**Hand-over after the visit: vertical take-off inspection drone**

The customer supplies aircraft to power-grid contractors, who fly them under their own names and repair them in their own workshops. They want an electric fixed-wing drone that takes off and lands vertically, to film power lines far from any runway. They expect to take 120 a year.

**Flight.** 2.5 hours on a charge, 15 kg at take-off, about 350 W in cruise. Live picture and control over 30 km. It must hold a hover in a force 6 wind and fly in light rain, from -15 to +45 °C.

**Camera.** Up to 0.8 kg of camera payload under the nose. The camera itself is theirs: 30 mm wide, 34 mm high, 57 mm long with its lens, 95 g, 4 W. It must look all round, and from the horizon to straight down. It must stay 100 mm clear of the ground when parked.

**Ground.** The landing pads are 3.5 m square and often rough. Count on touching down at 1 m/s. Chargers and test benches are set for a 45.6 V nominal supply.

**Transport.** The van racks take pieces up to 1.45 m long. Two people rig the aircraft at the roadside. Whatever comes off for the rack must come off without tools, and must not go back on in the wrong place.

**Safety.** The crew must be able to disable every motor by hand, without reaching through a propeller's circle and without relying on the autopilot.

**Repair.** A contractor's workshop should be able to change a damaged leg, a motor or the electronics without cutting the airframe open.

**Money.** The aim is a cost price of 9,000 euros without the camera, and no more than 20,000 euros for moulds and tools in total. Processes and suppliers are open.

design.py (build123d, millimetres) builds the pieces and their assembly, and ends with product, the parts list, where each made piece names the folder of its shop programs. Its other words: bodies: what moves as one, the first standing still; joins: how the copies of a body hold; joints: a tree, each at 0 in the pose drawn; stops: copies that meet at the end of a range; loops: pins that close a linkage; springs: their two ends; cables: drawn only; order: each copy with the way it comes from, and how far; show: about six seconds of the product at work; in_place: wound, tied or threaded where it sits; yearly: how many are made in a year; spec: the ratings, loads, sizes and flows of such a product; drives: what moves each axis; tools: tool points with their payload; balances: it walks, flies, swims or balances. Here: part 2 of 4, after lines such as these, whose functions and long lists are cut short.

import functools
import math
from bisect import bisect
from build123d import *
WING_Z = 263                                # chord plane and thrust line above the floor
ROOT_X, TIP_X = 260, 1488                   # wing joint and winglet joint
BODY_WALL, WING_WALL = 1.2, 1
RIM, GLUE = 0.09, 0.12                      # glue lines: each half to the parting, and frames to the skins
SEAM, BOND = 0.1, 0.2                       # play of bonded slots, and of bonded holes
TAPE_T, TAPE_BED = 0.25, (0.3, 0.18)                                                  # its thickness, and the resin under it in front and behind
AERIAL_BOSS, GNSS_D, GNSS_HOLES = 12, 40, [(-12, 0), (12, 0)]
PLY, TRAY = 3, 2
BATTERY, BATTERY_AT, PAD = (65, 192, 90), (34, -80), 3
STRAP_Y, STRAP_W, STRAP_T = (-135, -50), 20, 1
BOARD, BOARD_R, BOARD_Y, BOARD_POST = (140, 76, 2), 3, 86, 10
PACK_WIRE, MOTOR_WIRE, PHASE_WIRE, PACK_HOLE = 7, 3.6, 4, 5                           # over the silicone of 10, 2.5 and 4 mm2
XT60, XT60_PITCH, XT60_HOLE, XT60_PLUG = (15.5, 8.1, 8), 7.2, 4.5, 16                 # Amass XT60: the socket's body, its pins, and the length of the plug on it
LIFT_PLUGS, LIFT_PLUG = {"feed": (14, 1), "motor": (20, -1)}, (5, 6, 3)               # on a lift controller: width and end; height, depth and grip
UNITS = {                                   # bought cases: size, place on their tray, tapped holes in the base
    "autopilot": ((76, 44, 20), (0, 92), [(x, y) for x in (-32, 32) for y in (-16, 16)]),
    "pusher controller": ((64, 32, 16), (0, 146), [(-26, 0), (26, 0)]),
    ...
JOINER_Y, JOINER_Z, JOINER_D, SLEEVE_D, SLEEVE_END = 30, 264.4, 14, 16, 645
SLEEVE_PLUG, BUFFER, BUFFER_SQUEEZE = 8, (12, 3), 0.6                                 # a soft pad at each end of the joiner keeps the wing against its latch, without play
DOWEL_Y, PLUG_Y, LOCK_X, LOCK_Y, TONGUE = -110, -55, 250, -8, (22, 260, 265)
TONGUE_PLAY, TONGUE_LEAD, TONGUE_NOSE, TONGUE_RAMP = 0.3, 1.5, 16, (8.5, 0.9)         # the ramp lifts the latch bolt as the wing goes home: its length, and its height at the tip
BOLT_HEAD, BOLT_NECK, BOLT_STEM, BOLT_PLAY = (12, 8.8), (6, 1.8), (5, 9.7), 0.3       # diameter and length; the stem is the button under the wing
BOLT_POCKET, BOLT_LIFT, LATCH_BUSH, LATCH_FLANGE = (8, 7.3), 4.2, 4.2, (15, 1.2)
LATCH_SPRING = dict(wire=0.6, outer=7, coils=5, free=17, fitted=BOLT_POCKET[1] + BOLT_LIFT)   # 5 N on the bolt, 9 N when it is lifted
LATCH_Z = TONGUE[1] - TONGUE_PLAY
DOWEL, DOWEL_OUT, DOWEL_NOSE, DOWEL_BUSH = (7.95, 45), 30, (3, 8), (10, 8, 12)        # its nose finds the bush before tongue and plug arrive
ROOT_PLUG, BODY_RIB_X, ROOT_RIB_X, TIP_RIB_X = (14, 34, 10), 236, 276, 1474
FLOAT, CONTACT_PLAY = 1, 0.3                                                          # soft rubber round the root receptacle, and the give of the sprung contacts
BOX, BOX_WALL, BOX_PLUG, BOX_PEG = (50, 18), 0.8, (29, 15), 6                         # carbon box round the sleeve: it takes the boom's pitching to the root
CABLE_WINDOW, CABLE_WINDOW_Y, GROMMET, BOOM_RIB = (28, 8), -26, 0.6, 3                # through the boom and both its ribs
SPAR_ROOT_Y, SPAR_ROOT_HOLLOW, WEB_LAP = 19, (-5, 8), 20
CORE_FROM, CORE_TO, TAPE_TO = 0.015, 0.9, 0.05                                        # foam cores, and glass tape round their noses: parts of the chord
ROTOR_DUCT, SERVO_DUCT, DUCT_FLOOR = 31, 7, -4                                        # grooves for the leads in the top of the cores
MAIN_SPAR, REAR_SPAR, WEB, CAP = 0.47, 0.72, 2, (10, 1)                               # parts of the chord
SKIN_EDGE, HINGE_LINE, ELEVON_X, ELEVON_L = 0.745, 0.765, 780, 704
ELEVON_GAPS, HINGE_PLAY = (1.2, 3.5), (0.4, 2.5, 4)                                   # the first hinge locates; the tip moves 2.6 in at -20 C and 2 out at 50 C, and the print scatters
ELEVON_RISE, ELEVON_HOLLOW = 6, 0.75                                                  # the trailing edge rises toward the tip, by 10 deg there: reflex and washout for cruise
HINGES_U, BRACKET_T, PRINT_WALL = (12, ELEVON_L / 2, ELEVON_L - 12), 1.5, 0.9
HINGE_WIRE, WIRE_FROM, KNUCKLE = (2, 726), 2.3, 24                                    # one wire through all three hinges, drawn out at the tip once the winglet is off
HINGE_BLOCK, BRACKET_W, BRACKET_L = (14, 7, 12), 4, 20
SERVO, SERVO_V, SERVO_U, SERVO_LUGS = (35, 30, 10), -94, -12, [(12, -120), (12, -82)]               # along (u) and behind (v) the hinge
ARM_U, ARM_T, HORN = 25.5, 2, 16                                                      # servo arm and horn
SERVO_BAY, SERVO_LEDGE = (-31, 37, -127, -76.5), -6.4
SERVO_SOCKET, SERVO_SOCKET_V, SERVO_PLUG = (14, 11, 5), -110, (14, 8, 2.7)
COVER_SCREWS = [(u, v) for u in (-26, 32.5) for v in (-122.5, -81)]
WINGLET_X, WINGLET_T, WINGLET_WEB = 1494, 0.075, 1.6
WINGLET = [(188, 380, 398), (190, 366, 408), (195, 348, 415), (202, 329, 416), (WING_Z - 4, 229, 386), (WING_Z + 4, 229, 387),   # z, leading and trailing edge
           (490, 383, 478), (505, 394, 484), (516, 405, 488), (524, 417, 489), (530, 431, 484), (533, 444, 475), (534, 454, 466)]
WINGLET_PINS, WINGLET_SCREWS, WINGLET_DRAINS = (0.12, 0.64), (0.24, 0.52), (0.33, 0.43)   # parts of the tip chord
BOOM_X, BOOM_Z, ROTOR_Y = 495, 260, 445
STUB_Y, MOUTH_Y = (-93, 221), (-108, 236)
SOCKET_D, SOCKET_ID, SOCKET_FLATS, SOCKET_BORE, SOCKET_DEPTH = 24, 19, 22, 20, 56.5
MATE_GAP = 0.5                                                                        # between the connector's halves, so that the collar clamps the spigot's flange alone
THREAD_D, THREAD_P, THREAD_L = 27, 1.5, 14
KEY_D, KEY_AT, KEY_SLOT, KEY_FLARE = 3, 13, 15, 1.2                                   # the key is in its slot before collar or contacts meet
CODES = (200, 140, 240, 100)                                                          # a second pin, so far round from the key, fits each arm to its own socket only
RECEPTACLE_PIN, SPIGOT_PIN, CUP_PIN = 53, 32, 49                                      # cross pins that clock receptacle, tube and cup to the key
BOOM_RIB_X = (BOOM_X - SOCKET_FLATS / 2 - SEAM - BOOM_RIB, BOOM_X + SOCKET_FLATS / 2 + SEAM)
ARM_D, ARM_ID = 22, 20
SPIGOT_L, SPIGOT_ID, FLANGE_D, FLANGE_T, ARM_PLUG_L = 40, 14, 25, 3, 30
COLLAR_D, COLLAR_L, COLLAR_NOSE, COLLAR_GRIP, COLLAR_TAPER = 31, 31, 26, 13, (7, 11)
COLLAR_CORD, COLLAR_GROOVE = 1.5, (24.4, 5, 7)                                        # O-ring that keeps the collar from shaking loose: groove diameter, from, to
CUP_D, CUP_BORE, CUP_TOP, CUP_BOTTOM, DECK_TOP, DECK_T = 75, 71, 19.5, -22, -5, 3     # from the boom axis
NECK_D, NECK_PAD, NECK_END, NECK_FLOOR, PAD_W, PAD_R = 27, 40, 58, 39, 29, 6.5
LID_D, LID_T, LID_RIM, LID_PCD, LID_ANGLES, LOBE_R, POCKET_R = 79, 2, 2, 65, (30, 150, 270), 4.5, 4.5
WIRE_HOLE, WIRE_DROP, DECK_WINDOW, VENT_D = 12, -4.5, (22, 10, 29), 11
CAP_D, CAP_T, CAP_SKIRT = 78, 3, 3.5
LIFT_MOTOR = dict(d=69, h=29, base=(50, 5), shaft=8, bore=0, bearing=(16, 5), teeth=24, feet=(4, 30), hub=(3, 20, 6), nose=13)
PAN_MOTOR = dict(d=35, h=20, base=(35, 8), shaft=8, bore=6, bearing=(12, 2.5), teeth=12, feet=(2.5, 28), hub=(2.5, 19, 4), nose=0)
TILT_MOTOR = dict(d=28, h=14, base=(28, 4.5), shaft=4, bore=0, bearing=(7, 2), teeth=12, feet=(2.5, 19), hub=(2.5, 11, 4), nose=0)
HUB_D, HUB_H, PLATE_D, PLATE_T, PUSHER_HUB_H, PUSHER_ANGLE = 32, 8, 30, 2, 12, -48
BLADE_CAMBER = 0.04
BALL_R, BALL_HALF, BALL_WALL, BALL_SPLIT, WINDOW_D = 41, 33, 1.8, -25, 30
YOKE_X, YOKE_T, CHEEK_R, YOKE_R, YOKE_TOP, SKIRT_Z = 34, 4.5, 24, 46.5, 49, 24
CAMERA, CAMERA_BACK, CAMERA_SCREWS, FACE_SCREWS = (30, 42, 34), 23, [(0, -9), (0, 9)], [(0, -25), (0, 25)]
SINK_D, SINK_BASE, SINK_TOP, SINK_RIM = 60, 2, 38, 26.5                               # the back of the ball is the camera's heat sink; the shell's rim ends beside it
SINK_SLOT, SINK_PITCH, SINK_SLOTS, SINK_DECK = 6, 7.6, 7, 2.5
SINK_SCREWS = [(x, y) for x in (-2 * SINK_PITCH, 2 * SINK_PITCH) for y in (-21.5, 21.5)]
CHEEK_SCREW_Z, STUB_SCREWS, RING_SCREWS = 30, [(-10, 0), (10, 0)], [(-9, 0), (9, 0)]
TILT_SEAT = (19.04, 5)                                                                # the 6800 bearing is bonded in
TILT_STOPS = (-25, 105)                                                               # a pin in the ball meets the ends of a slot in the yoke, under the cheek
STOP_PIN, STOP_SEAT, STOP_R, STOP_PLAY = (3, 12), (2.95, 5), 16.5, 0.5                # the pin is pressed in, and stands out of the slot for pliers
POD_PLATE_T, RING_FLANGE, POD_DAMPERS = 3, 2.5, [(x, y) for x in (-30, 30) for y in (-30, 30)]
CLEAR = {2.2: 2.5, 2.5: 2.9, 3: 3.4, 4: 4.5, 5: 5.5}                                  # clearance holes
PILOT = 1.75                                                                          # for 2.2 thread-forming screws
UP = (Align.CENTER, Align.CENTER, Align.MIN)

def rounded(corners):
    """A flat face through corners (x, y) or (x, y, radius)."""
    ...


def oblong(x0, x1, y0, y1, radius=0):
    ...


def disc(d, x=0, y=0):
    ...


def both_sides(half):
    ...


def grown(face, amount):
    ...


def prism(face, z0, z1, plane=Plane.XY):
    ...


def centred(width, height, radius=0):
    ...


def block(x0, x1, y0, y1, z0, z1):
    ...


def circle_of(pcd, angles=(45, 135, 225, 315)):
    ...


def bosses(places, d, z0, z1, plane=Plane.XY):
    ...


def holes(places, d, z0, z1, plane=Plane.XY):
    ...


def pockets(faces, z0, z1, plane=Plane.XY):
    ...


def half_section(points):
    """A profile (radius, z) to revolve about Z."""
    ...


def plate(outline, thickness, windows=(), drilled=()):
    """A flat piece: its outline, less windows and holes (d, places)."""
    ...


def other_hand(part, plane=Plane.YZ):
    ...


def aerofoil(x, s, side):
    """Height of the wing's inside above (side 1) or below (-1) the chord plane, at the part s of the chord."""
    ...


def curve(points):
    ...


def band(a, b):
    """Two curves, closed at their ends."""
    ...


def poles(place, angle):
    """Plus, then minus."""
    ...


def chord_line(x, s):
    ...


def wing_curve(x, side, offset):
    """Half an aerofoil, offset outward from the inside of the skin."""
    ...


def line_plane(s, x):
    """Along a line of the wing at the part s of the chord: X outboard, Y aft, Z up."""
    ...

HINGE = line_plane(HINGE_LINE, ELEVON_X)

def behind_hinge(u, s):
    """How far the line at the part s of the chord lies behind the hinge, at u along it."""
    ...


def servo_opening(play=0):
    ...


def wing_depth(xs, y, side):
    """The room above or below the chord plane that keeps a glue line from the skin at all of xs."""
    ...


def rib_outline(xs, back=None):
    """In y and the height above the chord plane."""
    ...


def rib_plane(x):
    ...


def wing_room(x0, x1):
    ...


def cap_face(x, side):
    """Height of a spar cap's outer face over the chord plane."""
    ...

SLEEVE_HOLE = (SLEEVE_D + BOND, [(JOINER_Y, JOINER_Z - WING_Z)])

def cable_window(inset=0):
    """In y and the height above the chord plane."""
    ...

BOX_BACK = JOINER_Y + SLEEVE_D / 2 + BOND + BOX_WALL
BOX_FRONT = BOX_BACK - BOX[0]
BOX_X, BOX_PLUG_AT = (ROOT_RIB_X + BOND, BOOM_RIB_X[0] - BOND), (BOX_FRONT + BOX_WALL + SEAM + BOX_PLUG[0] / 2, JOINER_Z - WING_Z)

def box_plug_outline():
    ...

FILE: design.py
PANEL_X = (BOOM_RIB_X[1] + BOOM_RIB + SEAM, TIP_RIB_X - BOND)
SPAR_X = (PANEL_X[0] + 4, TIP_RIB_X - 0.5)
WEB_X, REAR_SPAR_X = (SLEEVE_END - WEB_LAP, SPAR_X[1]), (ELEVON_X, TIP_RIB_X - 0.35)
SPAR_LINE, REAR_LINE = line_plane(MAIN_SPAR, SPAR_X[0]), line_plane(REAR_SPAR, REAR_SPAR_X[0])
CAP_L = 988


def along(line, x):
    return (x - line.origin.X) / line.x_dir.X


def make_main_spar_web():
    edge = lambda k, side: (along(SPAR_LINE, WEB_X[k]), cap_face(WEB_X[k], side) - side * (CAP[1] + SEAM))
    return plate(rounded([edge(0, -1), edge(1, -1), edge(1, 1), edge(0, 1)]), PLY)


def cap_place(side):
    a, b = (Vector(x, chord_line(x, MAIN_SPAR), WING_Z + cap_face(x, side) - side * CAP[1] / 2) for x in SPAR_X)
    return Plane((a + b) / 2, x_dir=b - a, z_dir=(b - a).cross(SPAR_LINE.y_dir)).location


def cap_rebates():
    return [cap_place(side) * block(-CAP_L / 2 - 20, CAP_L / 2 + 20, -CAP[0] / 2 - BOND, CAP[0] / 2 + BOND, *sorted((-side * (CAP[1] / 2 + SEAM), side * 4))) for side in (1, -1)]


def beside(line, x, aft):
    """The point at x that lies so far behind a line of the wing."""
    return x, line.origin.Y + (along(line, x) * line.x_dir.Y + aft / line.x_dir.X)


def spar_root_outline(play=0, inboard=0):
    x0, x1, back = PANEL_X[0] - inboard, SLEEVE_END + play, CAP[0] / 2 + play
    return rounded([(x0, SPAR_ROOT_Y - play), (x1, SPAR_ROOT_Y - play, 3.2), (*beside(SPAR_LINE, x1, back), 3.2), beside(SPAR_LINE, x0, back)])


@functools.cache
def make_left_spar_root():
    """A closed box that is bonded round the sleeve and on the boom rib; the spar's web is let into it, and the caps lie on it."""
    x0, x1, y = PANEL_X[0] + 12, SLEEVE_END - 10, JOINER_Y + SLEEVE_D / 2 + 2
    hollow = rounded([(x0, y, 2), (x1, y, 2), (*beside(SPAR_LINE, x1, -5), 2), (*beside(SPAR_LINE, x0, -5), 2)])
    with BuildPart() as root:
        add(wing_room(PANEL_X[0] - 1, SLEEVE_END + 1) & prism(spar_root_outline(), 200, 300))
        add(cap_rebates(), mode=Mode.SUBTRACT)
        pockets([oblong(along(SPAR_LINE, WEB_X[0]) - BOND, 200, -PLY / 2 - SEAM, PLY / 2 + SEAM)], -20, 20, SPAR_LINE)
        holes(SLEEVE_HOLE[1], SLEEVE_HOLE[0], -200, 1, rib_plane(SLEEVE_END))
        pockets([hollow], *SPAR_ROOT_HOLLOW, Plane.XY.offset(WING_Z))
        holes([(y + dy, sum(SPAR_ROOT_HOLLOW) / 2) for dy in (9, 25)], 8, -12, 1, rib_plane(SLEEVE_END))       # ways out for the powder
    return root.part


def make_right_spar_root():
    return other_hand(make_left_spar_root())


BRACKETS_U = [REAR_LINE.to_local_coords(HINGE.from_local_coords((u, behind_hinge(u, REAR_SPAR), 0))).X for u in HINGES_U]


def bracket_slot(u=0):
    return oblong(u - BRACKET_T / 2 - 0.15, u + BRACKET_T / 2 + 0.15, -BRACKET_W / 2 - SEAM, BRACKET_W / 2 + SEAM)


def make_rear_spar():
    length = along(REAR_LINE, REAR_SPAR_X[1])
    edge = lambda k, side: (k * length, side * wing_depth([REAR_SPAR_X[k]], chord_line(REAR_SPAR_X[k], REAR_SPAR) + WEB / 2, side))
    return plate(rounded([edge(0, -1), edge(1, -1), edge(1, 1), edge(0, 1)]), WEB, [bracket_slot(u) for u in BRACKETS_U])


def make_hinge_block():
    """Bonded ahead of the rear spar; the tang of a hinge bracket is bonded in it."""
    width, height, length = HINGE_BLOCK
    return plate(oblong(-width / 2, width / 2, -height / 2, height / 2, 0.8), length, [bracket_slot()])


def root_rib(x0, x1, web, play):
    """A thin web at the joint, with full-depth blocks for dowel, plug, lock and sleeve."""
    with BuildPart() as piece:
        add(wing_room(x0, x1))
        for y0, y1 in ((-200, DOWEL_Y - 9), (DOWEL_Y + 9, PLUG_Y - 22), (JOINER_Y + 15, 200)):
            add(block(*web, y0, y1, 200, 300), mode=Mode.SUBTRACT)
        holes(SLEEVE_HOLE[1], SLEEVE_HOLE[0], -40, 40, rib_plane(ROOT_X))
        pockets([centred(ROOT_PLUG[1] + 2 * play, ROOT_PLUG[2] + 2 * play).moved(Pos(PLUG_Y, JOINER_Z - WING_Z))], -40, 40, rib_plane(ROOT_X))
    return piece.part


def tongue_section(play=0):
    width, floor, top = TONGUE
    return oblong(LOCK_Y - width / 2 - play, LOCK_Y + width / 2 + play, floor - play, top + play)


def tongue_taper(*stations):
    """Through sections (x, play)."""
    return Solid.make_loft([tongue_section(play).outer_wire().moved(Plane.YZ.offset(x).location) for x, play in stations], True)


BOLT_TOP = BOLT_NECK[1] + BOLT_HEAD[1]


def make_latch_bolt():
    """Its spring drops the head into the keyhole of the wing's tongue, whose flank is square, so that no pull lifts it; pressing the stem frees the wing."""
    (head, neck, stem, pocket), low, floor = (part[0] / 2 for part in (BOLT_HEAD, BOLT_NECK, BOLT_STEM, BOLT_POCKET)), BOLT_NECK[1], BOLT_TOP - BOLT_POCKET[1]
    with BuildPart() as bolt:
        revolve(half_section([(0, -BOLT_STEM[1]), (stem - 0.5, -BOLT_STEM[1]), (stem, 0.5 - BOLT_STEM[1]), (stem, 0), (neck, 0), (neck, low), (head - 0.4, low), (head, low + 0.4),
                              (head, BOLT_TOP - 0.4), (head - 0.4, BOLT_TOP), (pocket, BOLT_TOP), (pocket, floor), (0, floor)]), Axis.Z)
    return bolt.part


def make_latch_bush():
    """Bonded in the body rib from below, it guides the bolt's stem and keeps bolt and spring captive."""
    r, bore, (flange, t) = (BOLT_HEAD[0] + BOLT_PLAY - BOND) / 2, (BOLT_STEM[0] + BOLT_PLAY) / 2, LATCH_FLANGE
    with BuildPart() as bush:
        revolve(half_section([(bore, -LATCH_BUSH - t), (flange / 2, -LATCH_BUSH - t), (flange / 2, -LATCH_BUSH), (r, -LATCH_BUSH), (r, -0.5), (r - 0.5, 0), (bore, 0)]), Axis.Z)
    return bush.part


def make_latch_spring():
    return tube(LATCH_SPRING["outer"], LATCH_SPRING["outer"] - 2 * LATCH_SPRING["wire"], LATCH_SPRING["fitted"])


@functools.cache
def make_left_body_rib():
    face = ROOT_X - BOND
    with BuildPart() as piece:
        add(root_rib(BODY_RIB_X, face, (200, ROOT_X - 4), FLOAT + SEAM))
        holes([(DOWEL_Y, JOINER_Z - WING_Z)], DOWEL_BUSH[1] + 0.8, -40, 0, rib_plane(ROOT_X))
        holes([(DOWEL_Y, JOINER_Z - WING_Z)], DOWEL_BUSH[0] + BOND, -DOWEL_BUSH[2], 0, rib_plane(face))
        add(tongue_taper((BODY_RIB_X - 1, TONGUE_PLAY), (face - 2 * TONGUE_LEAD, TONGUE_PLAY), (face, TONGUE_PLAY + TONGUE_LEAD)), mode=Mode.SUBTRACT)
        holes([(LOCK_X, LOCK_Y)], BOLT_HEAD[0] + BOLT_PLAY, 240, LATCH_Z + BOLT_TOP + BOLT_LIFT)
        holes([(LOCK_X, LOCK_Y)], LATCH_FLANGE[0] + BOND, 240, LATCH_Z - LATCH_BUSH)
    return piece.part


@functools.cache
def make_left_root_rib():
    nose, (width, floor, top), (ramp, tip), slot = LOCK_X - TONGUE_NOSE, TONGUE, TONGUE_RAMP, BOLT_NECK[0] / 2 + TONGUE_PLAY
    prong = [(nose, width / 2 - TONGUE_LEAD), (nose + 2 * TONGUE_LEAD, width / 2), (ROOT_X + 2, width / 2)]
    mouth = [(nose, slot + TONGUE_LEAD), (nose + 2 * TONGUE_LEAD, slot), (LOCK_X, slot)]
    plan = lambda half: rounded([(x, LOCK_Y + way * y) for way in (1, -1) for x, y in half[::way]])
    side = rounded([(nose, floor), (ROOT_X + 2, floor), (ROOT_X + 2, top), (nose + ramp, top), (nose, floor + tip)])
    with BuildPart() as piece:
        add(root_rib(ROOT_X + BOND, ROOT_RIB_X, (ROOT_X + 4, 300), SEAM))
        holes([(DOWEL_Y, JOINER_Z - WING_Z)], DOWEL[0] + BOND, 0, DOWEL[1] - DOWEL_OUT, rib_plane(ROOT_X))
        holes([(DOWEL_Y, JOINER_Z - WING_Z)], 5, 0, 40, rib_plane(ROOT_X))
        add(prism(plan(prong), floor, top) & prism(side, -50, 50, Plane.XZ))
        pockets([plan(mouth), disc(BOLT_HEAD[0] + 2 * BOND, LOCK_X + BOND, LOCK_Y)], floor, top)
        add(prism(box_plug_outline().moved(Pos(*BOX_PLUG_AT)), -1, BOX_PLUG[1], rib_plane(ROOT_RIB_X)))
        chamfer(piece.edges().group_by(Axis.X)[-1], 0.6)
    return piece.part


def make_wing_dowel():
    r, (tip, nose) = DOWEL[0] / 2, DOWEL_NOSE
    with BuildPart() as dowel:
        revolve(half_section([(0, 0), (r - 0.5, 0), (r, 0.5), (r, DOWEL[1] - nose), (tip / 2, DOWEL[1]), (0, DOWEL[1])]), Axis.Z)
    return dowel.part


TIP_PINS, TIP_SCREWS, TIP_DRAINS = ([(chord_line(TIP_X, s), 0) for s in parts] for parts in (WINGLET_PINS, WINGLET_SCREWS, WINGLET_DRAINS))


@functools.cache
def make_left_tip_rib():
    with BuildPart() as piece:
        add(wing_room(TIP_RIB_X, TIP_X))
        holes(TIP_PINS, 3 + BOND, -14, 0, rib_plane(TIP_X))
        holes(TIP_SCREWS, 5, -14, 0, rib_plane(TIP_X))
        holes([(0, 0)], HINGE_WIRE[0] + BOND, ELEVON_L - 10, ELEVON_L + 30, Plane(HINGE.origin, x_dir=HINGE.y_dir, z_dir=HINGE.x_dir))
    return piece.part


def make_right_body_rib():
    return other_hand(make_left_body_rib())


def make_right_root_rib():
    return other_hand(make_left_root_rib())


def make_right_tip_rib():
    return other_hand(make_left_tip_rib())


def make_sleeve_plug():
    with BuildPart() as plug:
        Cylinder(JOINER_D / 2 - SEAM, SLEEVE_PLUG, align=UP)
        chamfer(plug.edges().filter_by(GeomType.CIRCLE), 0.5)
    return plug.part


def winglet_section(z, front, back, wall=0):
    length, half = back - front, []
    for k in range(11):
        s = (1 - math.cos(math.pi * k / 10)) / 2
        half.append((front + s * length, length * WINGLET_T * 1.155 * math.sqrt(s) * (1 - s) * (1 + 0.35 * s) * (160 / length) ** 0.35 * 0.92 + 0.55 * math.sqrt(s)))
    if wall:
        half = [(y, h - wall) for y, h in half[2:8]]
    right, left = ([Vector(WINGLET_X + way * h, y, z) for y, h in half] for way in (1, -1))
    if wall:
        return Wire([curve(right), Edge.make_line(right[-1], left[-1]), curve(left[::-1]), Edge.make_line(left[0], right[0])])
    return Wire([curve([*left[:0:-1], *right]), Edge.make_line(right[-1], left[-1])])


def winglet_hollow(near, far, start):
    """Between two rows of WINGLET, from the height start to the far row."""
    (z0, *a), (z1, *b) = WINGLET[near], WINGLET[far]
    return Solid.make_loft([winglet_section(z, *(p + (q - p) * (z - z0) / (z1 - z0) for p, q in zip(a, b)), PRINT_WALL + SEAM) for z in (start, z1)], True)


@functools.cache
def make_left_winglet():
    face = rib_plane(TIP_X)
    root = Wire([curve(wing_curve(TIP_X, side, WING_WALL)) for side in (1, -1)])
    z1, *high = WINGLET[6]
    foot, head = TIP_DRAINS[0], (0.6 * high[0] + 0.4 * high[1], z1 + 5 - WING_Z)
    web = [foot, (foot[0] + WINGLET_WEB, 0), (head[0] + WINGLET_WEB, head[1]), head]
    with BuildPart() as fin:
        add(Solid.make_loft([winglet_section(*row) for row in WINGLET], True))
        add(Solid.extrude(Face(root), (WINGLET_X - TIP_X, 0, 0)))
        add([winglet_hollow(5, 6, WING_Z + 10) - prism(rounded(web), -12, 18, face), winglet_hollow(4, 3, WING_Z - 10)], mode=Mode.SUBTRACT)
        for y, _ in TIP_DRAINS:                                      # ways out for the powder, shut by the tip rib
            add([block(TIP_X, WINGLET_X + 2, y - 3.5, y + 3.5, WING_Z - 3, WING_Z + 3), block(WINGLET_X - 2.5, WINGLET_X + 2, y - 3.5, y + 3.5, WING_Z - 14, WING_Z + 14)], mode=Mode.SUBTRACT)
        holes(TIP_PINS, 3.3, 0, 8.7, face)
        holes([(chord_line(TIP_X + 2, HINGE_LINE), 0)], 4.5, 0, 3.7, face)                # shuts the hinge wire in
        holes(TIP_SCREWS, CLEAR[4], 0, 14, face)
        holes(TIP_SCREWS, 8.2, 6, 14, face)
    return fin.part


def make_right_winglet():
    return other_hand(make_left_winglet())


# ---------------------------------------------------------------- elevons and their drive, along the hinge
def elevon_section(u, inset=0):
    """A round nose on the hinge line and a wedge to the trailing edge; with inset, the hollow in it."""
    r = aerofoil(HINGE.from_local_coords((u, 0, 0)).X, SKIN_EDGE, -1) + BOND
    back, rise = behind_hinge(u, 1) + WING_WALL, ELEVON_RISE * u / ELEVON_L
    face = lambda v, side: (u, v, rise * v / back + side * (r + (WING_WALL - r) * v / back - inset))
    if inset:
        return Wire.make_polygon([face(5, 1), face(ELEVON_HOLLOW * back, 1), face(ELEVON_HOLLOW * back, -1), face(5, -1)])
    return Wire([Edge.make_three_point_arc(face(0, -1), (u, -r, 0), face(0, 1)), *Wire.make_polygon([face(0, 1), face(back, 1), face(back, -1), face(0, -1)], close=False).edges()])


def elevon_half(u0, u1, hollow_from):
    # an elevon is longer than the printer's bed, so it is bonded from two halves
    with BuildPart() as half:
        add(Solid.make_loft([elevon_section(u0), elevon_section(u1)], True))
        add(Solid.make_loft([elevon_section(u, PRINT_WALL) for u in (hollow_from, u1 + 1)], True), mode=Mode.SUBTRACT)
        for u, play in zip(HINGES_U, HINGE_PLAY):
            add(block(u - BRACKET_T / 2 - play, u + BRACKET_T / 2 + play, -10, 3.2, -10, 10), mode=Mode.SUBTRACT)
        holes([(0, 0)], HINGE_WIRE[0] + BOND, WIRE_FROM - 0.3, ELEVON_L + 1, Plane.YZ)
        for a, b in zip(HINGES_U, HINGES_U[1:]):                                     # between the knuckles the wire lies in an open groove
            add(block(a + KNUCKLE, b - KNUCKLE, -10, 1.4, -1.4, 1.4), mode=Mode.SUBTRACT)
    return half.part


@functools.cache
def make_left_inner_elevon():
    joint = ELEVON_L / 2
    with BuildPart() as half:
        add(elevon_half(0, joint, ARM_U + 8))
        holes([(10, 0)], 5, -1, ARM_U + 9, Plane.YZ)                 # way out for the powder
        add(block(ARM_U - SEAM, ARM_U + ARM_T + SEAM, -3.6, 6.6, -10, 3.1), mode=Mode.SUBTRACT)
    return half.part


@functools.cache
def make_left_outer_elevon():
    joint = ELEVON_L / 2
    with BuildPart() as half:
        add(elevon_half(joint + SEAM, ELEVON_L, joint + 3))
        add(Solid.make_loft([elevon_section(u, PRINT_WALL + 0.15) for u in (joint - 12, joint + 2)], True))
        add(block(joint - 13, joint + 4, 7, 13.5, -0.8, 2.2), mode=Mode.SUBTRACT)
    return half.part


def make_right_inner_elevon():
    return other_hand(make_left_inner_elevon(), Plane.XZ)


def make_right_outer_elevon():
    return other_hand(make_left_outer_elevon(), Plane.XZ)


def make_hinge_bracket():
    half = [(2.4, 2.4, 2.3), (-2.6, 2.4), (-3.4, BRACKET_W / 2), (-BRACKET_L, BRACKET_W / 2, 0.8)]
    outline = rounded([*half, *((x, -y, *radius) for x, y, *radius in half[::-1])])
    return plate(outline, BRACKET_T, drilled=[(HINGE_WIRE[0] + SEAM, [(0, 0)])])


def make_hinge_wire():
    with BuildPart() as wire:
        Cylinder(HINGE_WIRE[0] / 2, HINGE_WIRE[1], align=UP)
        chamfer(wire.edges().filter_by(GeomType.CIRCLE), 0.5)
    return wire.part


def make_horn():
    outline = rounded([(-3.5, 3, 1), (-3.5, -2.5, 1), (-0.6, -6, 2), (-0.6, -9.5, 2), (-3.5, 2.5 - HORN, 3), (-3.5, -HORN - 3.5, 3.2), (3.2, -HORN - 3.5, 3.2), (6.5, -6), (6.5, 3, 1)])
    return plate(outline, ARM_T, drilled=[(2, [(0, -HORN)]), (HINGE_WIRE[0] + BOND, [(0, 0)])])


def whole_wing(offset):
    """The wing round the servo bay, along the hinge."""
    sections = [Wire([curve(wing_curve(x, side, offset)) for side in (1, -1)]) if offset > 0 else rib_outline([x]).outer_wire().moved(rib_plane(x).location) for x in (740, 900)]
    return Solid.make_loft(sections, True).moved(HINGE.location.inverse())


def servo_frame_outline(aft=0):
    """It reaches back to the spar's caps, and inboard round the socket of the servo's lead."""
    u0, u1, v0, _ = SERVO_BAY
    back = lambda u: (u, behind_hinge(u, MAIN_SPAR) - CAP[0] / 2 - 0.4 + aft, 4)
    socket = [(u0 - SERVO_SOCKET[0], SERVO_SOCKET_V + way * (SERVO_SOCKET[1] / 2 + 4), 4) for way in (1, -1)]
    return rounded([(u0 - 3.5, v0 - 3.5, 4), (u1 + 3.5, v0 - 3.5, 4), back(u1 + 3.5), back(u0 - 3.5), *socket])


@functools.cache
def make_left_servo_frame():
    u0, (length, width, height) = SERVO_BAY[0], SERVO_SOCKET
    front, back = SERVO_V - 22, SERVO_V + 8
    with BuildPart() as frame:
        extrude(servo_frame_outline(), 20, both=True)
        add(whole_wing(0), mode=Mode.INTERSECT)
        pockets([servo_opening()], -20, SERVO_LEDGE)
        pockets([oblong(u0, ARM_U - 2, front - 0.3, back + 0.3), oblong(ARM_U - 3, ARM_U + 4, SERVO_V - 9, SERVO_V + 9)], -20, 20)
        pockets([oblong(u - 5.3, u + 5.3, v - 4.5, v + 4.5) for u, v in SERVO_LUGS], -20, 1)
        holes(SERVO_LUGS, PILOT, 0, 7)
        holes(COVER_SCREWS, PILOT, -20, 1)
        pockets([centred(width + BOND, height + BOND).moved(Pos(SERVO_SOCKET_V, 0))], u0 - length - 1, u0, Plane.YZ)
    return frame.part


@functools.cache
def make_left_servo_cover():
    with BuildPart() as cover:
        add(prism(servo_opening(0.4), -20, SERVO_LEDGE))
        add(whole_wing(WING_WALL), mode=Mode.INTERSECT)
        pockets([oblong(ARM_U - 1, ARM_U + ARM_T + 1, SERVO_V - 9.5, SERVO_V + 9.5, 1)], -20, 0)
        holes(COVER_SCREWS, CLEAR[2.2], -20, 0)
        holes(COVER_SCREWS, 4.6, -20, SERVO_LEDGE - 1.2)
    return cover.part


def make_right_servo_frame():
    return other_hand(make_left_servo_frame(), Plane.XZ)


def make_right_servo_cover():
    return other_hand(make_left_servo_cover(), Plane.XZ)


# ---------------------------------------------------------------- cores of rigid closed-cell foam, 30 kg/m3: the skins are bonded on them all over, so that neither load nor sun buckles them
def core_depth(x, s, side):
    """Thinner round the nose, for the tape."""
    fade = min(max(2 - s / TAPE_TO, 0), 1)
    return wing_depth([x], chord_line(x, s), side) - (TAPE_T + SEAM) * 1.15 * fade * fade * (3 - 2 * fade)


def core_curve(x, side):
    parts = [(math.sqrt(CORE_FROM) + (math.sqrt(CORE_TO) - math.sqrt(CORE_FROM)) * k / 30) ** 2 for k in range(31)]
    return curve([Vector(x, chord_line(x, s), WING_Z + side * core_depth(x, s, side)) for s in parts])


def core_section(x):
    return band(core_curve(x, -1), core_curve(x, 1))


def core_band(xs, front, back):
    """A plan between two edges, each given as its point at x."""
    return rounded([front(xs[0]), front(xs[1]), back(xs[1]), back(xs[0])])


def core_plan(name):
    nose, tail = (lambda x, s=s: (x, chord_line(x, s)) for s in (CORE_FROM + 0.001, CORE_TO - 0.001))
    ahead, behind = (lambda x, way=way: beside(SPAR_LINE, x, way * (PLY / 2 + SEAM)) for way in (-1, 1))
    if name == "inner front":
        return core_band(BOX_X, nose, lambda x: (x, BOX_FRONT - SEAM))
    if name == "inner rear":
        return core_band(BOX_X, lambda x: (x, BOX_BACK + SEAM), tail)
    if name == "outer front":
        return (core_band(PANEL_X, nose, ahead) - spar_root_outline(SEAM, 5) - grown(servo_frame_outline(20), BOND).moved(Pos(0, 0, -WING_Z) * HINGE.location)).face()
    spar, (width, _, length) = -WEB / 2 - SEAM, HINGE_BLOCK
    blocks = [oblong(u - width / 2 - 1.5, u + width / 2 + 1.5, spar - length - 1.5, 10, 3.2) for u in BRACKETS_U]
    notches = [face.moved(Pos(0, 0, -WING_Z) * REAR_LINE.location) for face in (oblong(-2, 800, spar, 100, 3.2), *blocks)]
    return (core_band(PANEL_X, behind, tail) - spar_root_outline(SEAM, 5) - notches).face()


DUCTS = {                                   # width, and the middle line from end to end
    "inner front": (ROTOR_DUCT, [(ROOT_X, PLUG_Y), (300, PLUG_Y), (440, CABLE_WINDOW_Y), (BOOM_X, CABLE_WINDOW_Y)]),
    "outer front": (SERVO_DUCT, [(BOOM_X, CABLE_WINDOW_Y), (530, CABLE_WINDOW_Y), (655, 8), *(tuple(HINGE.from_local_coords((u, SERVO_SOCKET_V)))[:2] for u in (-70, SERVO_BAY[0]))])}


def duct_outline(name):
    width, points = DUCTS[name]
    return Face(Wire.make_polygon(points, close=False).offset_2d(width / 2))

@functools.cache
def core(name):
    xs = BOX_X if name.startswith("inner") else PANEL_X
    with BuildPart() as foam:
        add(Solid.make_loft([core_section(xs[0] - 1), core_section(xs[1] + 1)], True) & prism(core_plan(name), 200, 300))
        if xs == PANEL_X:
            add(cap_rebates(), mode=Mode.SUBTRACT)
        if name in DUCTS:
            pockets([duct_outline(name)], WING_Z + DUCT_FLOOR, 300)
    return foam.part


def make_left_inner_front_core():
    return core("inner front")


def make_right_inner_front_core():
    return other_hand(core("inner front"))


def make_left_inner_rear_core():
    return core("inner rear")


def make_right_inner_rear_core():
    return other_hand(core("inner rear"))


def make_left_outer_front_core():
    return core("outer front")


def make_right_outer_front_core():
    return other_hand(core("outer front"))


def make_left_outer_rear_core():
    return core("outer rear")


def make_right_outer_rear_core():
    return other_hand(core("outer rear"))


@functools.cache
def nose_tape(xs):
    """Laid wet round the nose of a core, it laps the seam of the two skins."""
    def face(x, offset):
        def spot(t):
            on = lambda t: Vector(chord_line(x, TAPE_TO * t * t), math.copysign(1, t) * aerofoil(x, TAPE_TO * t * t, 1 if t >= 0 else -1))
            p = on(t) + (on(t + 0.001) - on(t - 0.001)).normalized().cross(Vector(0, 0, offset))
            return Vector(x, p.X, WING_Z + p.Y)
        return curve([spot(k / 12) for k in range(-12, 13)])
    faces = [[face(x, offset) for offset in (GLUE, GLUE + TAPE_T)] for x in xs]
    return Solid.make_loft([band(*pair) for pair in faces], True)


# ---------------------------------------------------------------- booms; Z runs out of the socket's mouth
BOOM_L, KEY_HOLE = MOUTH_Y[1] - MOUTH_Y[0], KEY_D - 0.02
BOOM_ENDS = (Location(), Pos(0, 0, -BOOM_L) * Rot(0, 180, 0))
BOOM_SIDE = Plane((0, WING_Z - BOOM_Z, MOUTH_Y[0]), x_dir=(0, 0, -1), z_dir=(1, 0, 0))       # as the wing's ribs lie


def key_slot():
    """Across and along the socket; its mouth is flared."""
    half = (KEY_D + SEAM) / 2
    return rounded(both_sides([(half, -KEY_SLOT, 1.5), (half, -2), (half + KEY_FLARE, 0), (half + KEY_FLARE, 3)]))


def sleeve_notch():
    r, z = (SLEEVE_D + BOND) / 2, JOINER_Z - WING_Z
    sides = Wire.make_polygon([(JOINER_Y + r, z), (JOINER_Y + r, 20), (JOINER_Y - r, 20), (JOINER_Y - r, z)], close=False)
    return Face(Wire([Edge.make_three_point_arc((JOINER_Y - r, z), (JOINER_Y, z - r), (JOINER_Y + r, z)), *sides.edges()]))


def boom_tube(k):
    """One tube from the front socket to the rear one. Where the sleeve crosses it, its underside takes the rotors' pull and the boom ribs their push."""
    r, head, bore = SOCKET_D / 2, THREAD_D / 2, SOCKET_BORE / 2
    end = [(r, -THREAD_L), (head, -THREAD_L), (head, -1), (head - 1, 0), (bore + 0.5, 0), (bore, -0.5), (bore, -SOCKET_DEPTH), (SOCKET_ID / 2, -SOCKET_DEPTH)]
    with BuildPart() as boom:
        revolve(half_section([*end, *((x, -BOOM_L - z) for x, z in end[::-1])]), Axis.Z)
        pockets([oblong(x, x + 4, -r, r) for x in (SOCKET_FLATS / 2, -SOCKET_FLATS / 2 - 4)], THREAD_L + 2 - BOOM_L, -THREAD_L - 2)
        pockets([sleeve_notch(), cable_window()], -head, head, BOOM_SIDE)
        for frame, code in zip(BOOM_ENDS, CODES[k::2]):
            for angle in (0, code):
                pockets([key_slot()], 5, head, Plane(frame * Rot(0, 0, angle) * Plane.YZ.location))
            holes([(0, -RECEPTACLE_PIN)], KEY_HOLE, 5, head, Plane(frame * Plane.YZ.location))
    return boom.part


def make_left_boom_tube():
    return boom_tube(0)


def make_right_boom_tube():
    return boom_tube(1)


SPIGOT_R, SPIGOT_GLUE_R = SOCKET_BORE / 2 - 0.025, ARM_ID / 2 - SEAM
SPIGOT_HOLES = [*((angle, -KEY_AT) for angle in (0, *CODES)), (270, SPIGOT_PIN)]


def make_arm_spigot():
    """Its anodising and a full glue line keep it from the carbon of the arm."""
    end = FLANGE_T + SPIGOT_L
    with BuildPart() as spigot:
        revolve(half_section([(SPIGOT_ID / 2, -SPIGOT_L), (SPIGOT_R - 1, -SPIGOT_L), (SPIGOT_R, 1 - SPIGOT_L), (SPIGOT_R, 0), (FLANGE_D / 2, 0), (FLANGE_D / 2, FLANGE_T),
                              (SPIGOT_GLUE_R, FLANGE_T), (SPIGOT_GLUE_R, end - 1), (SPIGOT_GLUE_R - 1, end), (SPIGOT_ID / 2, end)]), Axis.Z)
        for angle, z in SPIGOT_HOLES:
            holes([(0, z)], KEY_HOLE, 0, FLANGE_D, Plane(Rot(0, 0, angle) * Plane.YZ.location))
    return spigot.part


COLLAR_END = COLLAR_L - COLLAR_GRIP


def make_arm_collar():
    r, bore, relief = COLLAR_D / 2, ARM_D / 2 + 0.2, THREAD_D / 2 + 0.2
    with BuildPart() as collar:
        revolve(half_section([(THREAD_D / 2 + 0.3, -COLLAR_GRIP), (r - 0.5, -COLLAR_GRIP), (r, 0.5 - COLLAR_GRIP), (r, COLLAR_TAPER[0]), (COLLAR_NOSE / 2, COLLAR_TAPER[1]), (COLLAR_NOSE / 2, COLLAR_END - 0.5),
                              (COLLAR_NOSE / 2 - 0.5, COLLAR_END), (bore, COLLAR_END), (bore, FLANGE_T), (relief, FLANGE_T), (relief, -1), (THREAD_D / 2, -1), (THREAD_D / 2, 0.3 - COLLAR_GRIP)]), Axis.Z)
        holes([(0, 0)], *COLLAR_GROOVE)
    return collar.part


# ---------------------------------------------------------------- lift drive, about the motor's axis; the arm comes from +Y
NECK = Plane((0, 0, 0), x_dir=(1, 0, 0), z_dir=(0, 1, 0))
LID_SCREWS = circle_of(LID_PCD, LID_ANGLES)
DECK_VENTS, LID_INLETS = circle_of(56, (0, 52, 128, 180, 225, 315)), circle_of(54, (0, 60, 90, 120, 180, 240, 300))


def cup_outline(end=NECK_PAD):
    meet = math.sqrt((CUP_D / 2) ** 2 - (PAD_W / 2) ** 2)
    pad = [(PAD_W / 2, meet), (PAD_W / 2, end), (-PAD_W / 2, end), (-PAD_W / 2, meet)]
    face = Face(Wire([Edge.make_three_point_arc(pad[-1], (0, -CUP_D / 2), pad[0]), *Wire.make_polygon(pad, close=False).edges()]))
    return face.fillet_2d(PAD_R, face.vertices().group_by(Axis.Y)[0])


def controller_bay():
    """The lower room of the cup, with three lobes left for the lid's screws."""
    face = (disc(CUP_BORE) - [disc(2 * LOBE_R, *place) for place in LID_SCREWS]).face()
    return face.fillet_2d(POCKET_R, [v for v in face.vertices() if any(LOBE_R - 0.01 < math.dist((v.X, v.Y), p) < LOBE_R + 0.01 for p in LID_SCREWS) and math.hypot(v.X, v.Y) > CUP_BORE / 2 - 0.01])


def deck_window():
    w, h, y = DECK_WINDOW
    return oblong(-w / 2, w / 2, y - h / 2, y + h / 2, 4.5)


def make_motor_cup():
    with BuildPart() as cup:
        add(prism(disc(CUP_D), CUP_BOTTOM, CUP_TOP))
        add(prism(cup_outline(), -PAD_W / 2, PAD_W / 2))
        bosses([(0, 0)], NECK_D, NECK_PAD, NECK_END, NECK)
        holes([(0, 0)], CUP_BORE, DECK_TOP, CUP_TOP)
        pockets([controller_bay()], CUP_BOTTOM, DECK_TOP - DECK_T)
        pockets([deck_window()], CUP_BOTTOM, 0)
        holes([(0, 0)], ARM_D + SEAM, NECK_FLOOR, NECK_END, NECK)
        holes([(0, -WIRE_DROP)], WIRE_HOLE, DECK_WINDOW[2], NECK_FLOOR, NECK)
        holes(circle_of(LIFT_MOTOR["feet"][1]), CLEAR[4], -10, 0)
        holes([(0, 0), *DECK_VENTS], VENT_D, -10, 0)
        holes([(0, CUP_PIN)], KEY_HOLE, -NECK_D, 0)
        holes(LID_SCREWS, 3, CUP_BOTTOM, CUP_BOTTOM + 8)
        holes(LID_SCREWS, 2.5, CUP_BOTTOM, CUP_BOTTOM + 11)
    return cup.part


def make_cup_lid():
    r = LID_D / 2
    with BuildPart() as lid:
        revolve(half_section([(0, -LID_T), (r - 1, -LID_T), (r, 1 - LID_T), (r, LID_RIM - 0.5), (r - 0.5, LID_RIM), (CUP_D / 2 + SEAM, LID_RIM), (CUP_D / 2 + SEAM, 0), (0, 0)]), Axis.Z)
        holes([*LID_SCREWS, *UNITS["lift controller"][2]], CLEAR[3], -LID_T, 0)
        holes(LID_INLETS, VENT_D, -LID_T, 0)
        holes([(0, 0)], 8, -LID_T, 0)
    return lid.part


PROPELLER_SCREWS = circle_of(LIFT_MOTOR["hub"][1])


def make_rotor_cap():
    r, bore = CAP_D / 2, LIFT_MOTOR["shaft"] / 2 + 0.05
    with BuildPart() as cap:
        revolve(half_section([(bore, 0), (r - 2, 0), (r - 2, -CAP_SKIRT), (r, -CAP_SKIRT), (r, 0.5), (r - 1, 1.5), (HUB_D / 2 + 2, CAP_T), (bore, CAP_T)]), Axis.Z)
        holes(PROPELLER_SCREWS, CLEAR[3], 0, CAP_T)
    return cap.part


def make_propeller_plate():
    return plate(disc(PLATE_D), PLATE_T, drilled=[(CLEAR[3], PROPELLER_SCREWS), (LIFT_MOTOR["shaft"] + 0.4, [(0, 0)])])


# ---------------------------------------------------------------- camera pod, about the ball's centre; it looks toward -Y
TILT_WALL = YOKE_X - TILT_MOTOR["h"]
STOP_ANGLE = -90 - sum(TILT_STOPS) / 2      # halfway between the stops the pin is under the axis
STOP_AT = circle_of(2 * STOP_R, [STOP_ANGLE])


def ball(radius, half):
    return Solid.make_sphere(radius, angle1=-90).moved(Rot(0, 90, 0)) & block(-half, half, -50, 50, -50, 50)


def make_ball_shell():
    """The middle of the ball is the camera's cradle: motor socket on one side, bearing seat on the other, and a deck for the heat sink behind."""
    with BuildPart() as shell:
        add(ball(BALL_R, BALL_HALF))
        add(ball(BALL_R - BALL_WALL, BALL_HALF - BALL_WALL), mode=Mode.SUBTRACT)
        bosses([(0, 0)], TILT_MOTOR["d"] + 5, TILT_WALL - 2.5, BALL_HALF, Plane.YZ)
        bosses([(0, 0)], 24, -BALL_HALF, 7 - BALL_HALF, Plane.YZ)
        bosses(STOP_AT, STOP_PIN[0] + 4, -BALL_HALF, STOP_SEAT[1] + BALL_WALL - BALL_HALF, Plane.YZ)
        bosses(FACE_SCREWS, 7.6, -40, -BALL_SPLIT, Plane.XZ)
        bosses([(0, 0)], 2 * BALL_R, -45, SINK_DECK - CAMERA_BACK, Plane.XZ)
        bosses(SINK_SCREWS, 6, -45, 6.5 - CAMERA_BACK, Plane.XZ)
        add(ball(BALL_R, BALL_HALF) & block(-50, 50, BALL_SPLIT, SINK_RIM, -50, 50), mode=Mode.INTERSECT)
        holes([(0, 0)], SINK_D + 0.3, -50, -CAMERA_BACK, Plane.XZ)
        pockets([centred(CAMERA[0] + 1, CAMERA[2] + 1, 3)], -50, SINK_DECK - CAMERA_BACK, Plane.XZ)
        holes(SINK_SCREWS, PILOT, -50, 6.5 - CAMERA_BACK, Plane.XZ)
        holes([(0, 0)], TILT_MOTOR["d"] + 1.5, TILT_WALL, 40, Plane.YZ)
        holes(circle_of(TILT_MOTOR["hub"][1]), CLEAR[2.5], TILT_WALL - 3, TILT_WALL, Plane.YZ)
        holes([(0, 0)], TILT_SEAT[0], -40, TILT_SEAT[1] - BALL_HALF, Plane.YZ)
        holes([(0, 0)], 16.6, -40, -20, Plane.YZ)
        holes(STOP_AT, STOP_SEAT[0], -40, STOP_SEAT[1] - BALL_HALF, Plane.YZ)
        holes(FACE_SCREWS, CLEAR[2.2], -50, 50, Plane.XZ)
        holes(FACE_SCREWS, 5, -50, -BALL_SPLIT - 2, Plane.XZ)
    return shell.part


SINK_SLOTS_X = [(k - (SINK_SLOTS - 1) / 2) * SINK_PITCH for k in range(SINK_SLOTS)]


def make_camera_sink():
    """The camera is screwed flat on it, on thermal paste, and it is bedded on the shell's deck in silicone; its fins follow the ball and stay upright at any tilt."""
    with BuildPart() as sink:
        bosses([(0, 0)], SINK_D, CAMERA_BACK, SINK_TOP)
        Sphere(BALL_R, mode=Mode.INTERSECT)
        pockets([centred(SINK_SLOT, 2 * SINK_D).moved(Pos(x, 0)) for x in SINK_SLOTS_X], CAMERA_BACK + SINK_BASE, SINK_TOP)
        holes(CAMERA_SCREWS, CLEAR[2.5], CAMERA_BACK, CAMERA_BACK + SINK_BASE)
        holes(SINK_SCREWS, CLEAR[2.2], CAMERA_BACK, CAMERA_BACK + SINK_BASE)
    return sink.part


WINDOW_SEAT, LENS_D = 36.2, 27


def make_ball_face():
    """Solid round the lens, so that it balances the heat sink about the tilt axis."""
    with BuildPart() as face:
        add(ball(BALL_R, BALL_HALF) & block(-50, 50, -50, BALL_SPLIT, -50, 50))
        holes([(0, 0)], LENS_D + 1, 20, WINDOW_SEAT - 1.2, Plane.XZ)
        holes([(0, 0)], WINDOW_D + BOND, WINDOW_SEAT, 50, Plane.XZ)
        holes([(0, 0)], WINDOW_D - 4, 20, 50, Plane.XZ)
        holes(FACE_SCREWS, PILOT, 20, 5.2 - BALL_SPLIT, Plane.XZ)
    return face.part


def cheek_outline(inset=0):
    r, top = CHEEK_R - inset, YOKE_TOP - inset
    return Face(Wire([Edge.make_three_point_arc((-r, 0), (0, -r), (r, 0)), *Wire.make_polygon([(r, 0), (r, top), (-r, top), (-r, 0)], close=False).edges()]))


def pod_envelope(radius):
    edge = Edge.make_three_point_arc((0, 0, -radius), (radius * math.sqrt(0.5), 0, -radius * math.sqrt(0.5)), (radius, 0, 0))
    return Solid.revolve(Face(Wire([edge, *Wire.make_polygon([(radius, 0, 0), (radius, 0, 60), (0, 0, 60), (0, 0, -radius)], close=False).edges()])), 360, Axis.Z).moved(Rot(0, 0, 90))


def make_yoke():
    with BuildPart() as yoke:
        bosses([(0, 0)], 2 * BALL_R + 2, SKIRT_Z, YOKE_TOP)
        holes([(0, 0)], 2 * BALL_R - 1, SKIRT_Z, YOKE_TOP - YOKE_T)
        add(block(-YOKE_X - YOKE_T, YOKE_X + YOKE_T, -50, 50, 0, 60), mode=Mode.INTERSECT)
        add([prism(cheek_outline(), x, x + YOKE_T, Plane.YZ) for x in (YOKE_X, -YOKE_X - YOKE_T)])
        holes(circle_of(PAN_MOTOR["hub"][1]), CLEAR[2.5], 40, YOKE_TOP)
        holes([(0, 0)], 8, 40, YOKE_TOP)
        holes(circle_of(TILT_MOTOR["feet"][1]), CLEAR[2.5], YOKE_X, 40, Plane.YZ)
        holes([(0, 0)], 6, YOKE_X, 40, Plane.YZ)
        holes([(0, 0)], STUB_NECK[0] + BOND, -40, -YOKE_X, Plane.YZ)
        holes(STUB_SCREWS, PILOT, -40, -YOKE_X, Plane.YZ)
        holes([(0, CHEEK_SCREW_Z)], PILOT, -40, 40, Plane.YZ)
        holes([(8, 40)], 7, -40, 40, Plane.YZ)
        with BuildSketch(Plane.YZ.offset(-YOKE_X)):
            swing = TILT_STOPS[1] - TILT_STOPS[0] - 2 * math.degrees(STOP_PLAY / STOP_R)
            with BuildLine():
                path = CenterArc((0, 0), STOP_R, -90 - swing / 2, swing)
            SlotArc(path, STOP_PIN[0] + 2 * STOP_PLAY)
        extrude(amount=-YOKE_T, mode=Mode.SUBTRACT)
    return yoke.part


def make_yoke_cheek():
    back = YOKE_X + YOKE_T
    with BuildPart() as cheek:
        add(prism(cheek_outline(), back, 60, Plane.YZ) & pod_envelope(YOKE_R))
        add(prism(cheek_outline(1.5), 0, 60, Plane.YZ) & pod_envelope(YOKE_R - 1.2), mode=Mode.SUBTRACT)
        bosses([(0, CHEEK_SCREW_Z)], 7, back, YOKE_R - 0.8, Plane.YZ)
        holes([(0, CHEEK_SCREW_Z)], CLEAR[2.2], 0, 60, Plane.YZ)
        holes([(0, CHEEK_SCREW_Z)], 4.8, back + 2, 60, Plane.YZ)
    return cheek.part


STUB_FLANGE, STUB_NECK, STUB_SEAT, STUB_BORE = (26, 2), (12.5, YOKE_X + YOKE_T - BALL_HALF), (9.98, 5), 6


def make_tilt_stub():
    """Hollow journal for the 6800 bearing, f7: it slides in by hand, so that no force passes the balls, and the motor's bearings alone locate the ball."""
    (flange, t), (neck, a), (seat, b) = STUB_FLANGE, STUB_NECK, STUB_SEAT
    with BuildPart() as stub:
        revolve(half_section([(STUB_BORE / 2, -t), (flange / 2, -t), (flange / 2, 0), (neck / 2, 0), (neck / 2, a), (seat / 2, a), (seat / 2, a + b - 0.5), (seat / 2 - 0.5, a + b), (STUB_BORE / 2, a + b)]), Axis.Z)
        holes(STUB_SCREWS, CLEAR[2.2], -t, 0)
    return stub.part


def make_pod_plate():
    outline = rounded([corner for k in range(4) for corner in ((*circle_of(44, [90 * k])[0], 6), (*circle_of(97, [90 * k + 38])[0], 4), (*circle_of(97, [90 * k + 52])[0], 4))])
    return plate(outline, POD_PLATE_T, drilled=[(3, POD_DAMPERS), (2.5, RING_SCREWS), (CLEAR[2.5], circle_of(PAN_MOTOR["feet"][1])), (8, [(0, 0)])])


# ---------------------------------------------------------------- bought units
def motor_stator(m):
    """Base with its tapped feet, bearing tube and wound teeth."""
    (base_d, base_h), (seat, width), top = m["base"], m["bearing"], motor_tube_top(m)
    tip, stack = m["d"] / 2 * 0.9 - 0.2, (base_h + (top - base_h) * 0.16, top - 0.3)
    with BuildPart() as stator:
        Cylinder(base_d / 2, base_h, align=UP)
        Cylinder(seat / 2 + 1.2, top, align=UP)
        with BuildSketch(Plane.XY.offset(stack[0])):
            Circle(tip * 0.62)
            with PolarLocations(tip * 0.77, m["teeth"]):
                Rectangle(tip * 0.44, tip * 2.9 / m["teeth"])
        extrude(amount=stack[1] - stack[0])
        holes([(0, 0)], seat - 1.5, 0, top)
        holes([(0, 0)], seat, 0, 2 + width)
        holes([(0, 0)], seat, top - width, top)
        holes(circle_of(m["feet"][1]), m["feet"][0], 0, base_h)
        if "leads" in m:
            pockets([centred(PHASE_WIRE + 1, 3 * PHASE_WIRE + 1.5, 2.4).moved(Pos(m["leads"], 0))], 0, base_h)
    return stator.part


def motor_tube_top(m):
    return m["h"] - (m["hub"][2] if m["hub"] else 6) - 0.5


def motor_rotor(m):
    """Bell with its magnets, and the shaft with its retaining ring."""
    r, shaft, top, h, skirt = m["d"] / 2, m["shaft"] / 2, motor_tube_top(m), m["h"], m["base"][1] + 0.5
    core, ring = m["bore"] / 2, shaft + 1
    profile = [(core, 0.8), (ring, 0.8), (ring, 1.95), (shaft, 1.95), (shaft, top + 0.05), (ring, top + 0.05), (ring, top + 0.5), (r * 0.55, top + 0.5), (r * 0.7, h - 2), (r * 0.9, h - 2),
               (r * 0.9, skirt), (r, skirt), (r, h - 0.8), (r - 0.8, h), *([(shaft, h), (shaft, h + m["nose"] - 0.6), (shaft - 0.6, h + m["nose"]), (core, h + m["nose"])] if m["nose"] else [(core, h)])]
    with BuildPart() as rotor:
        revolve(half_section(profile), Axis.Z)
        if m["hub"]:
            holes(circle_of(m["hub"][1]), m["hub"][0], h - m["hub"][2], h)
        if m["nose"]:
            holes(circle_of(r * 1.45, range(0, 360, 60)), r * 0.24, top, h)
    return rotor.part


def tube(d, bore, length, chamfered=0):
    with BuildPart() as piece:
        Cylinder(d / 2, length, align=UP)
        if chamfered:
            chamfer(piece.edges().filter_by(GeomType.CIRCLE), chamfered)
        if bore:
            holes([(0, 0)], bore, 0, length)
    return piece.part


def motor_bearing(m):
    return tube(m["bearing"][0], m["shaft"] + 0.06, m["bearing"][1])


def propeller(rows, hub_d, hub_h, screws, hand):
    """Two blades along Y; hand 1 turns against the clock, seen from +Z."""
    def section(radius, width, thick, angle, height, lead):
        c, s = math.cos(math.radians(angle)), math.sin(math.radians(angle))
        arch = lambda a: math.copysign(BLADE_CAMBER, angle) * bool(angle) * width * (1 - 4 * a * a)
        face = lambda way: [Vector(-hand * (lead + a * width * c - up * s), radius, height + a * width * s + up * c)
                            for a, b in ((0.5, 0), (0.44, 0.28), (0.2, 0.5), (-0.2, 0.36), (-0.5, 0)) for up in [arch(a) + way * b * thick]]
        return Wire([Edge.make_spline(face(way), parameters=[0, 0.12, 0.38, 0.72, 1]) for way in (1, -1)])
    blade = Solid.make_loft([section(*row) for row in rows])
    with BuildPart() as piece:
        Cylinder(hub_d / 2, hub_h, align=UP)
        add([blade, blade.moved(Rot(0, 0, 180))])
        holes([(0, 0)], hub_d, hub_h, hub_h + 10)
        holes([(0, 0)], hub_d, -10, 0)
        holes([(0, 0)], 8.05, 0, hub_h)
        if screws:
            holes(screws, 3.2, 0, hub_h)
    return piece.part


def lift_plug(name, grip=0.0):
    """A keyed plug in its place on the lift controller; with grip, its socket."""
    (width, end), (height, depth, out), y = LIFT_PLUGS[name], LIFT_PLUG, UNITS["lift controller"][0][1] / 2
    half = width / 2 - grip
    keyed = rounded([(-half, 1), (half, 1), (half, height - 0.5), (half - 1.5, height + 1), (-half, height + 1)])
    return prism(keyed, *sorted((-end * (y - depth), -end * (y + out))), Plane.XZ)


def unit_case(name, fins=0, sockets=0, bullets=(), plugs=()):
    """A bought electronic unit: tapped base, cooling fins, keyed sockets along its front and back, and bullet sockets behind."""
    (length, width, height), _, places = UNITS[name]
    with BuildPart() as case:
        extrude(oblong(-length / 2, length / 2, -width / 2, width / 2, 2), height)
        holes(places, 3, 0, 6)
        if fins:
            pockets([oblong(x - 1, x + 1, -width, width) for x in (length * ((k + 1) / (fins + 1) - 0.5) for k in range(fins))], height - 3, height)
        for k in range(sockets):
            x = length * ((k + 1) / (sockets + 1) - 0.5)
            pockets([oblong(x - 4, x + 4, y - 3, y + 3) for y in (-width / 2, width / 2)], height / 2 - 2, height / 2 + 2)
        if bullets:
            holes([(x, height / 2) for x in bullets], BULLET[0] - 0.02, -width / 2, BULLET[1] / 2 - width / 2, Plane.XZ)
        for plug in plugs:
            add(lift_plug(plug, 0.02), mode=Mode.SUBTRACT)
    return case.part


def xt60_outline(inset=0.0):
    """The square end is plus, toward +X."""
    x, y = XT60[0] / 2 - inset, XT60[1] / 2 - inset
    return rounded([(x, -y), (x, y), (2.7 - x, y), (-x, y - 2.5), (-x, 2.5 - y), (2.7 - x, -y)])


def xt60_socket():
    """XT60 female, the live side: it stands on the board, and its pins are soldered through it."""
    with BuildPart() as socket:
        extrude(xt60_outline(), XT60[2])
        add(prism(xt60_outline(0.9), XT60[2], XT60[2] + 7))
        bosses(poles((0, 0), 0), XT60_HOLE - BOND, -BOARD[2] - 1, 0)
    return socket.part


def xt60_plug():
    with BuildPart() as plug:
        extrude(xt60_outline(), XT60_PLUG)
        pockets([xt60_outline(0.92)], 0, 7.2)
    return plug.part


def gnss_receiver():
    with BuildPart() as puck:
        revolve(half_section([(0, 0), (GNSS_D / 2 + 1, 0), (GNSS_D / 2 + 1, 14, 6), (0, 14)]), Axis.Z)
        holes(GNSS_HOLES, 3, 0, 6)
    return puck.part


SOCKET_AT, PACK_PLUG, HANDLE, BULLET = 66, (35, 18, 15), (54, 20, 20), (5, 16)        # the packs take QS8-S plugs


def battery():
    """With its socket, and a webbing handle over its middle."""
    (width, length, height), (span, band, rise) = BATTERY, HANDLE
    arch = lambda t: rounded(both_sides([(span / 2 - t, height), (span / 2 - t - 8, height + rise - t, 10 - t)]))
    with BuildPart() as pack:
        Box(width, length, height, align=UP)
        fillet(pack.edges().filter_by(Axis.Y), 4)
        add(prism(arch(0) - arch(1.5), -band / 2, band / 2, Plane.XZ))
        add(prism(rounded(both_sides([(PACK_PLUG[0] / 2 + 1.5, height), (PACK_PLUG[0] / 2 + 1.5, height + PACK_PLUG[2] + 3, 2)])), -SOCKET_AT, PACK_PLUG[1] - SOCKET_AT, Plane.XZ))
        add(block(-PACK_PLUG[0] / 2, PACK_PLUG[0] / 2, SOCKET_AT - 10, SOCKET_AT, height + 1.5, height + 1.5 + PACK_PLUG[2]), mode=Mode.SUBTRACT)
    return pack.part


def battery_plug():
    with BuildPart() as plug:
        add(block(-PACK_PLUG[0] / 2 - 0.02, PACK_PLUG[0] / 2 + 0.02, -10, 12, 0, PACK_PLUG[2]))
        chamfer(plug.edges().filter_by(Axis.Y).group_by(Axis.X)[0], 2)
    return plug.part


def battery_strap():
    """A loop round one pack and the tray."""
    half, low, high = BATTERY[0] / 2, -PAD - TRAY, BATTERY[2]
    with BuildPart() as strap:
        add(prism(rounded([(-half - STRAP_T, low - STRAP_T, 1.2), (half + STRAP_T, low - STRAP_T, 1.2), (half + STRAP_T, high + STRAP_T, 5), (-half - STRAP_T, high + STRAP_T, 5)]), -STRAP_W / 2, STRAP_W / 2, Plane.XZ))
        pockets([rounded([(-half, low, 0.2), (half, low, 0.2), (half, high, 4), (-half, high, 4)])], -STRAP_W, STRAP_W, Plane.XZ)
    return strap.part


def contact(d, length, male):
    """A pin with a tapered tip, or its socket with a funnel."""
    r, lead = (d + CONTACT_PLAY * (not male)) / 2, min(0.6, 0.35 * d)
    side = [(r, 0), (r, lead - length), (r - lead, -length)] if male else [(r + lead, 0), (r, -lead), (r, -length - 1)]
    return Solid.revolve(half_section([(0, 0), *side, (0, side[-1][1])]), 360, Axis.Z)


def connector(outline, length, pins, male):
    """Half of a blind-mate connector; it mates at z = 0, the power pins first."""
    with BuildPart() as half:
        add(prism(outline, *((0, length) if male else (-length, 0))))
        add([contact(d, reach, male).moved(Pos(*place)) for d, reach, places in pins for place in places], mode=Mode.ADD if male else Mode.SUBTRACT)
    return half.part


ROOT_PINS = [(3.5, 7, [(y, 0) for y in (-13, -7, 7, 13)]), (1, 5, [(y, z) for y in (-2.5, 0, 2.5) for z in (-2.5, 0, 2.5)])]
ARM_PINS = [(3.5, 7, [(-3.2, -1), (3.2, -1)]), (1, 5, [(-2.5, 4), (0, 4.5), (2.5, 4)])]
MATE_Z = -SPIGOT_L - 1
RECEPTACLE_Z = MATE_Z - MATE_GAP


def arm_connector(male):
    """The plug's flange lies on the spigot's end and its keyway on the key; the receptacle lies on the floor of the socket, its keyway on a cross pin."""
    d, length = (SPIGOT_ID, ARM_PLUG_L) if male else (SOCKET_BORE, SOCKET_DEPTH + RECEPTACLE_Z)
    floor, ends = (SPIGOT_ID / 2 - 1, (-KEY_AT - MATE_Z - 2, length)) if male else (SOCKET_FLATS / 2 - 4, (-length, 2 - RECEPTACLE_PIN - RECEPTACLE_Z))
    with BuildPart() as half:
        add(connector(disc(d - SEAM), length, ARM_PINS, male))
        if male:
            bosses([(0, 0)], SPIGOT_ID + 3.5, 0, -SPIGOT_L - MATE_Z)
        else:
            chamfer(half.edges().group_by(Axis.Z)[0], 0.2)
        pockets([oblong(floor - SEAM, d, -(KEY_D + SEAM) / 2, (KEY_D + SEAM) / 2)], *ends)
    return half.part


def arm_tube(length):
    """Cut to length, with a hole underneath at each end for the cross pins."""
    with BuildPart() as arm:
        add(tube(ARM_D, ARM_ID, length))
        holes([(0, SPIGOT_PIN - FLANGE_T), (0, length + NECK_FLOOR - CUP_PIN)], KEY_D + 0.05, 0, ARM_D, Plane.XZ)
    return arm.part
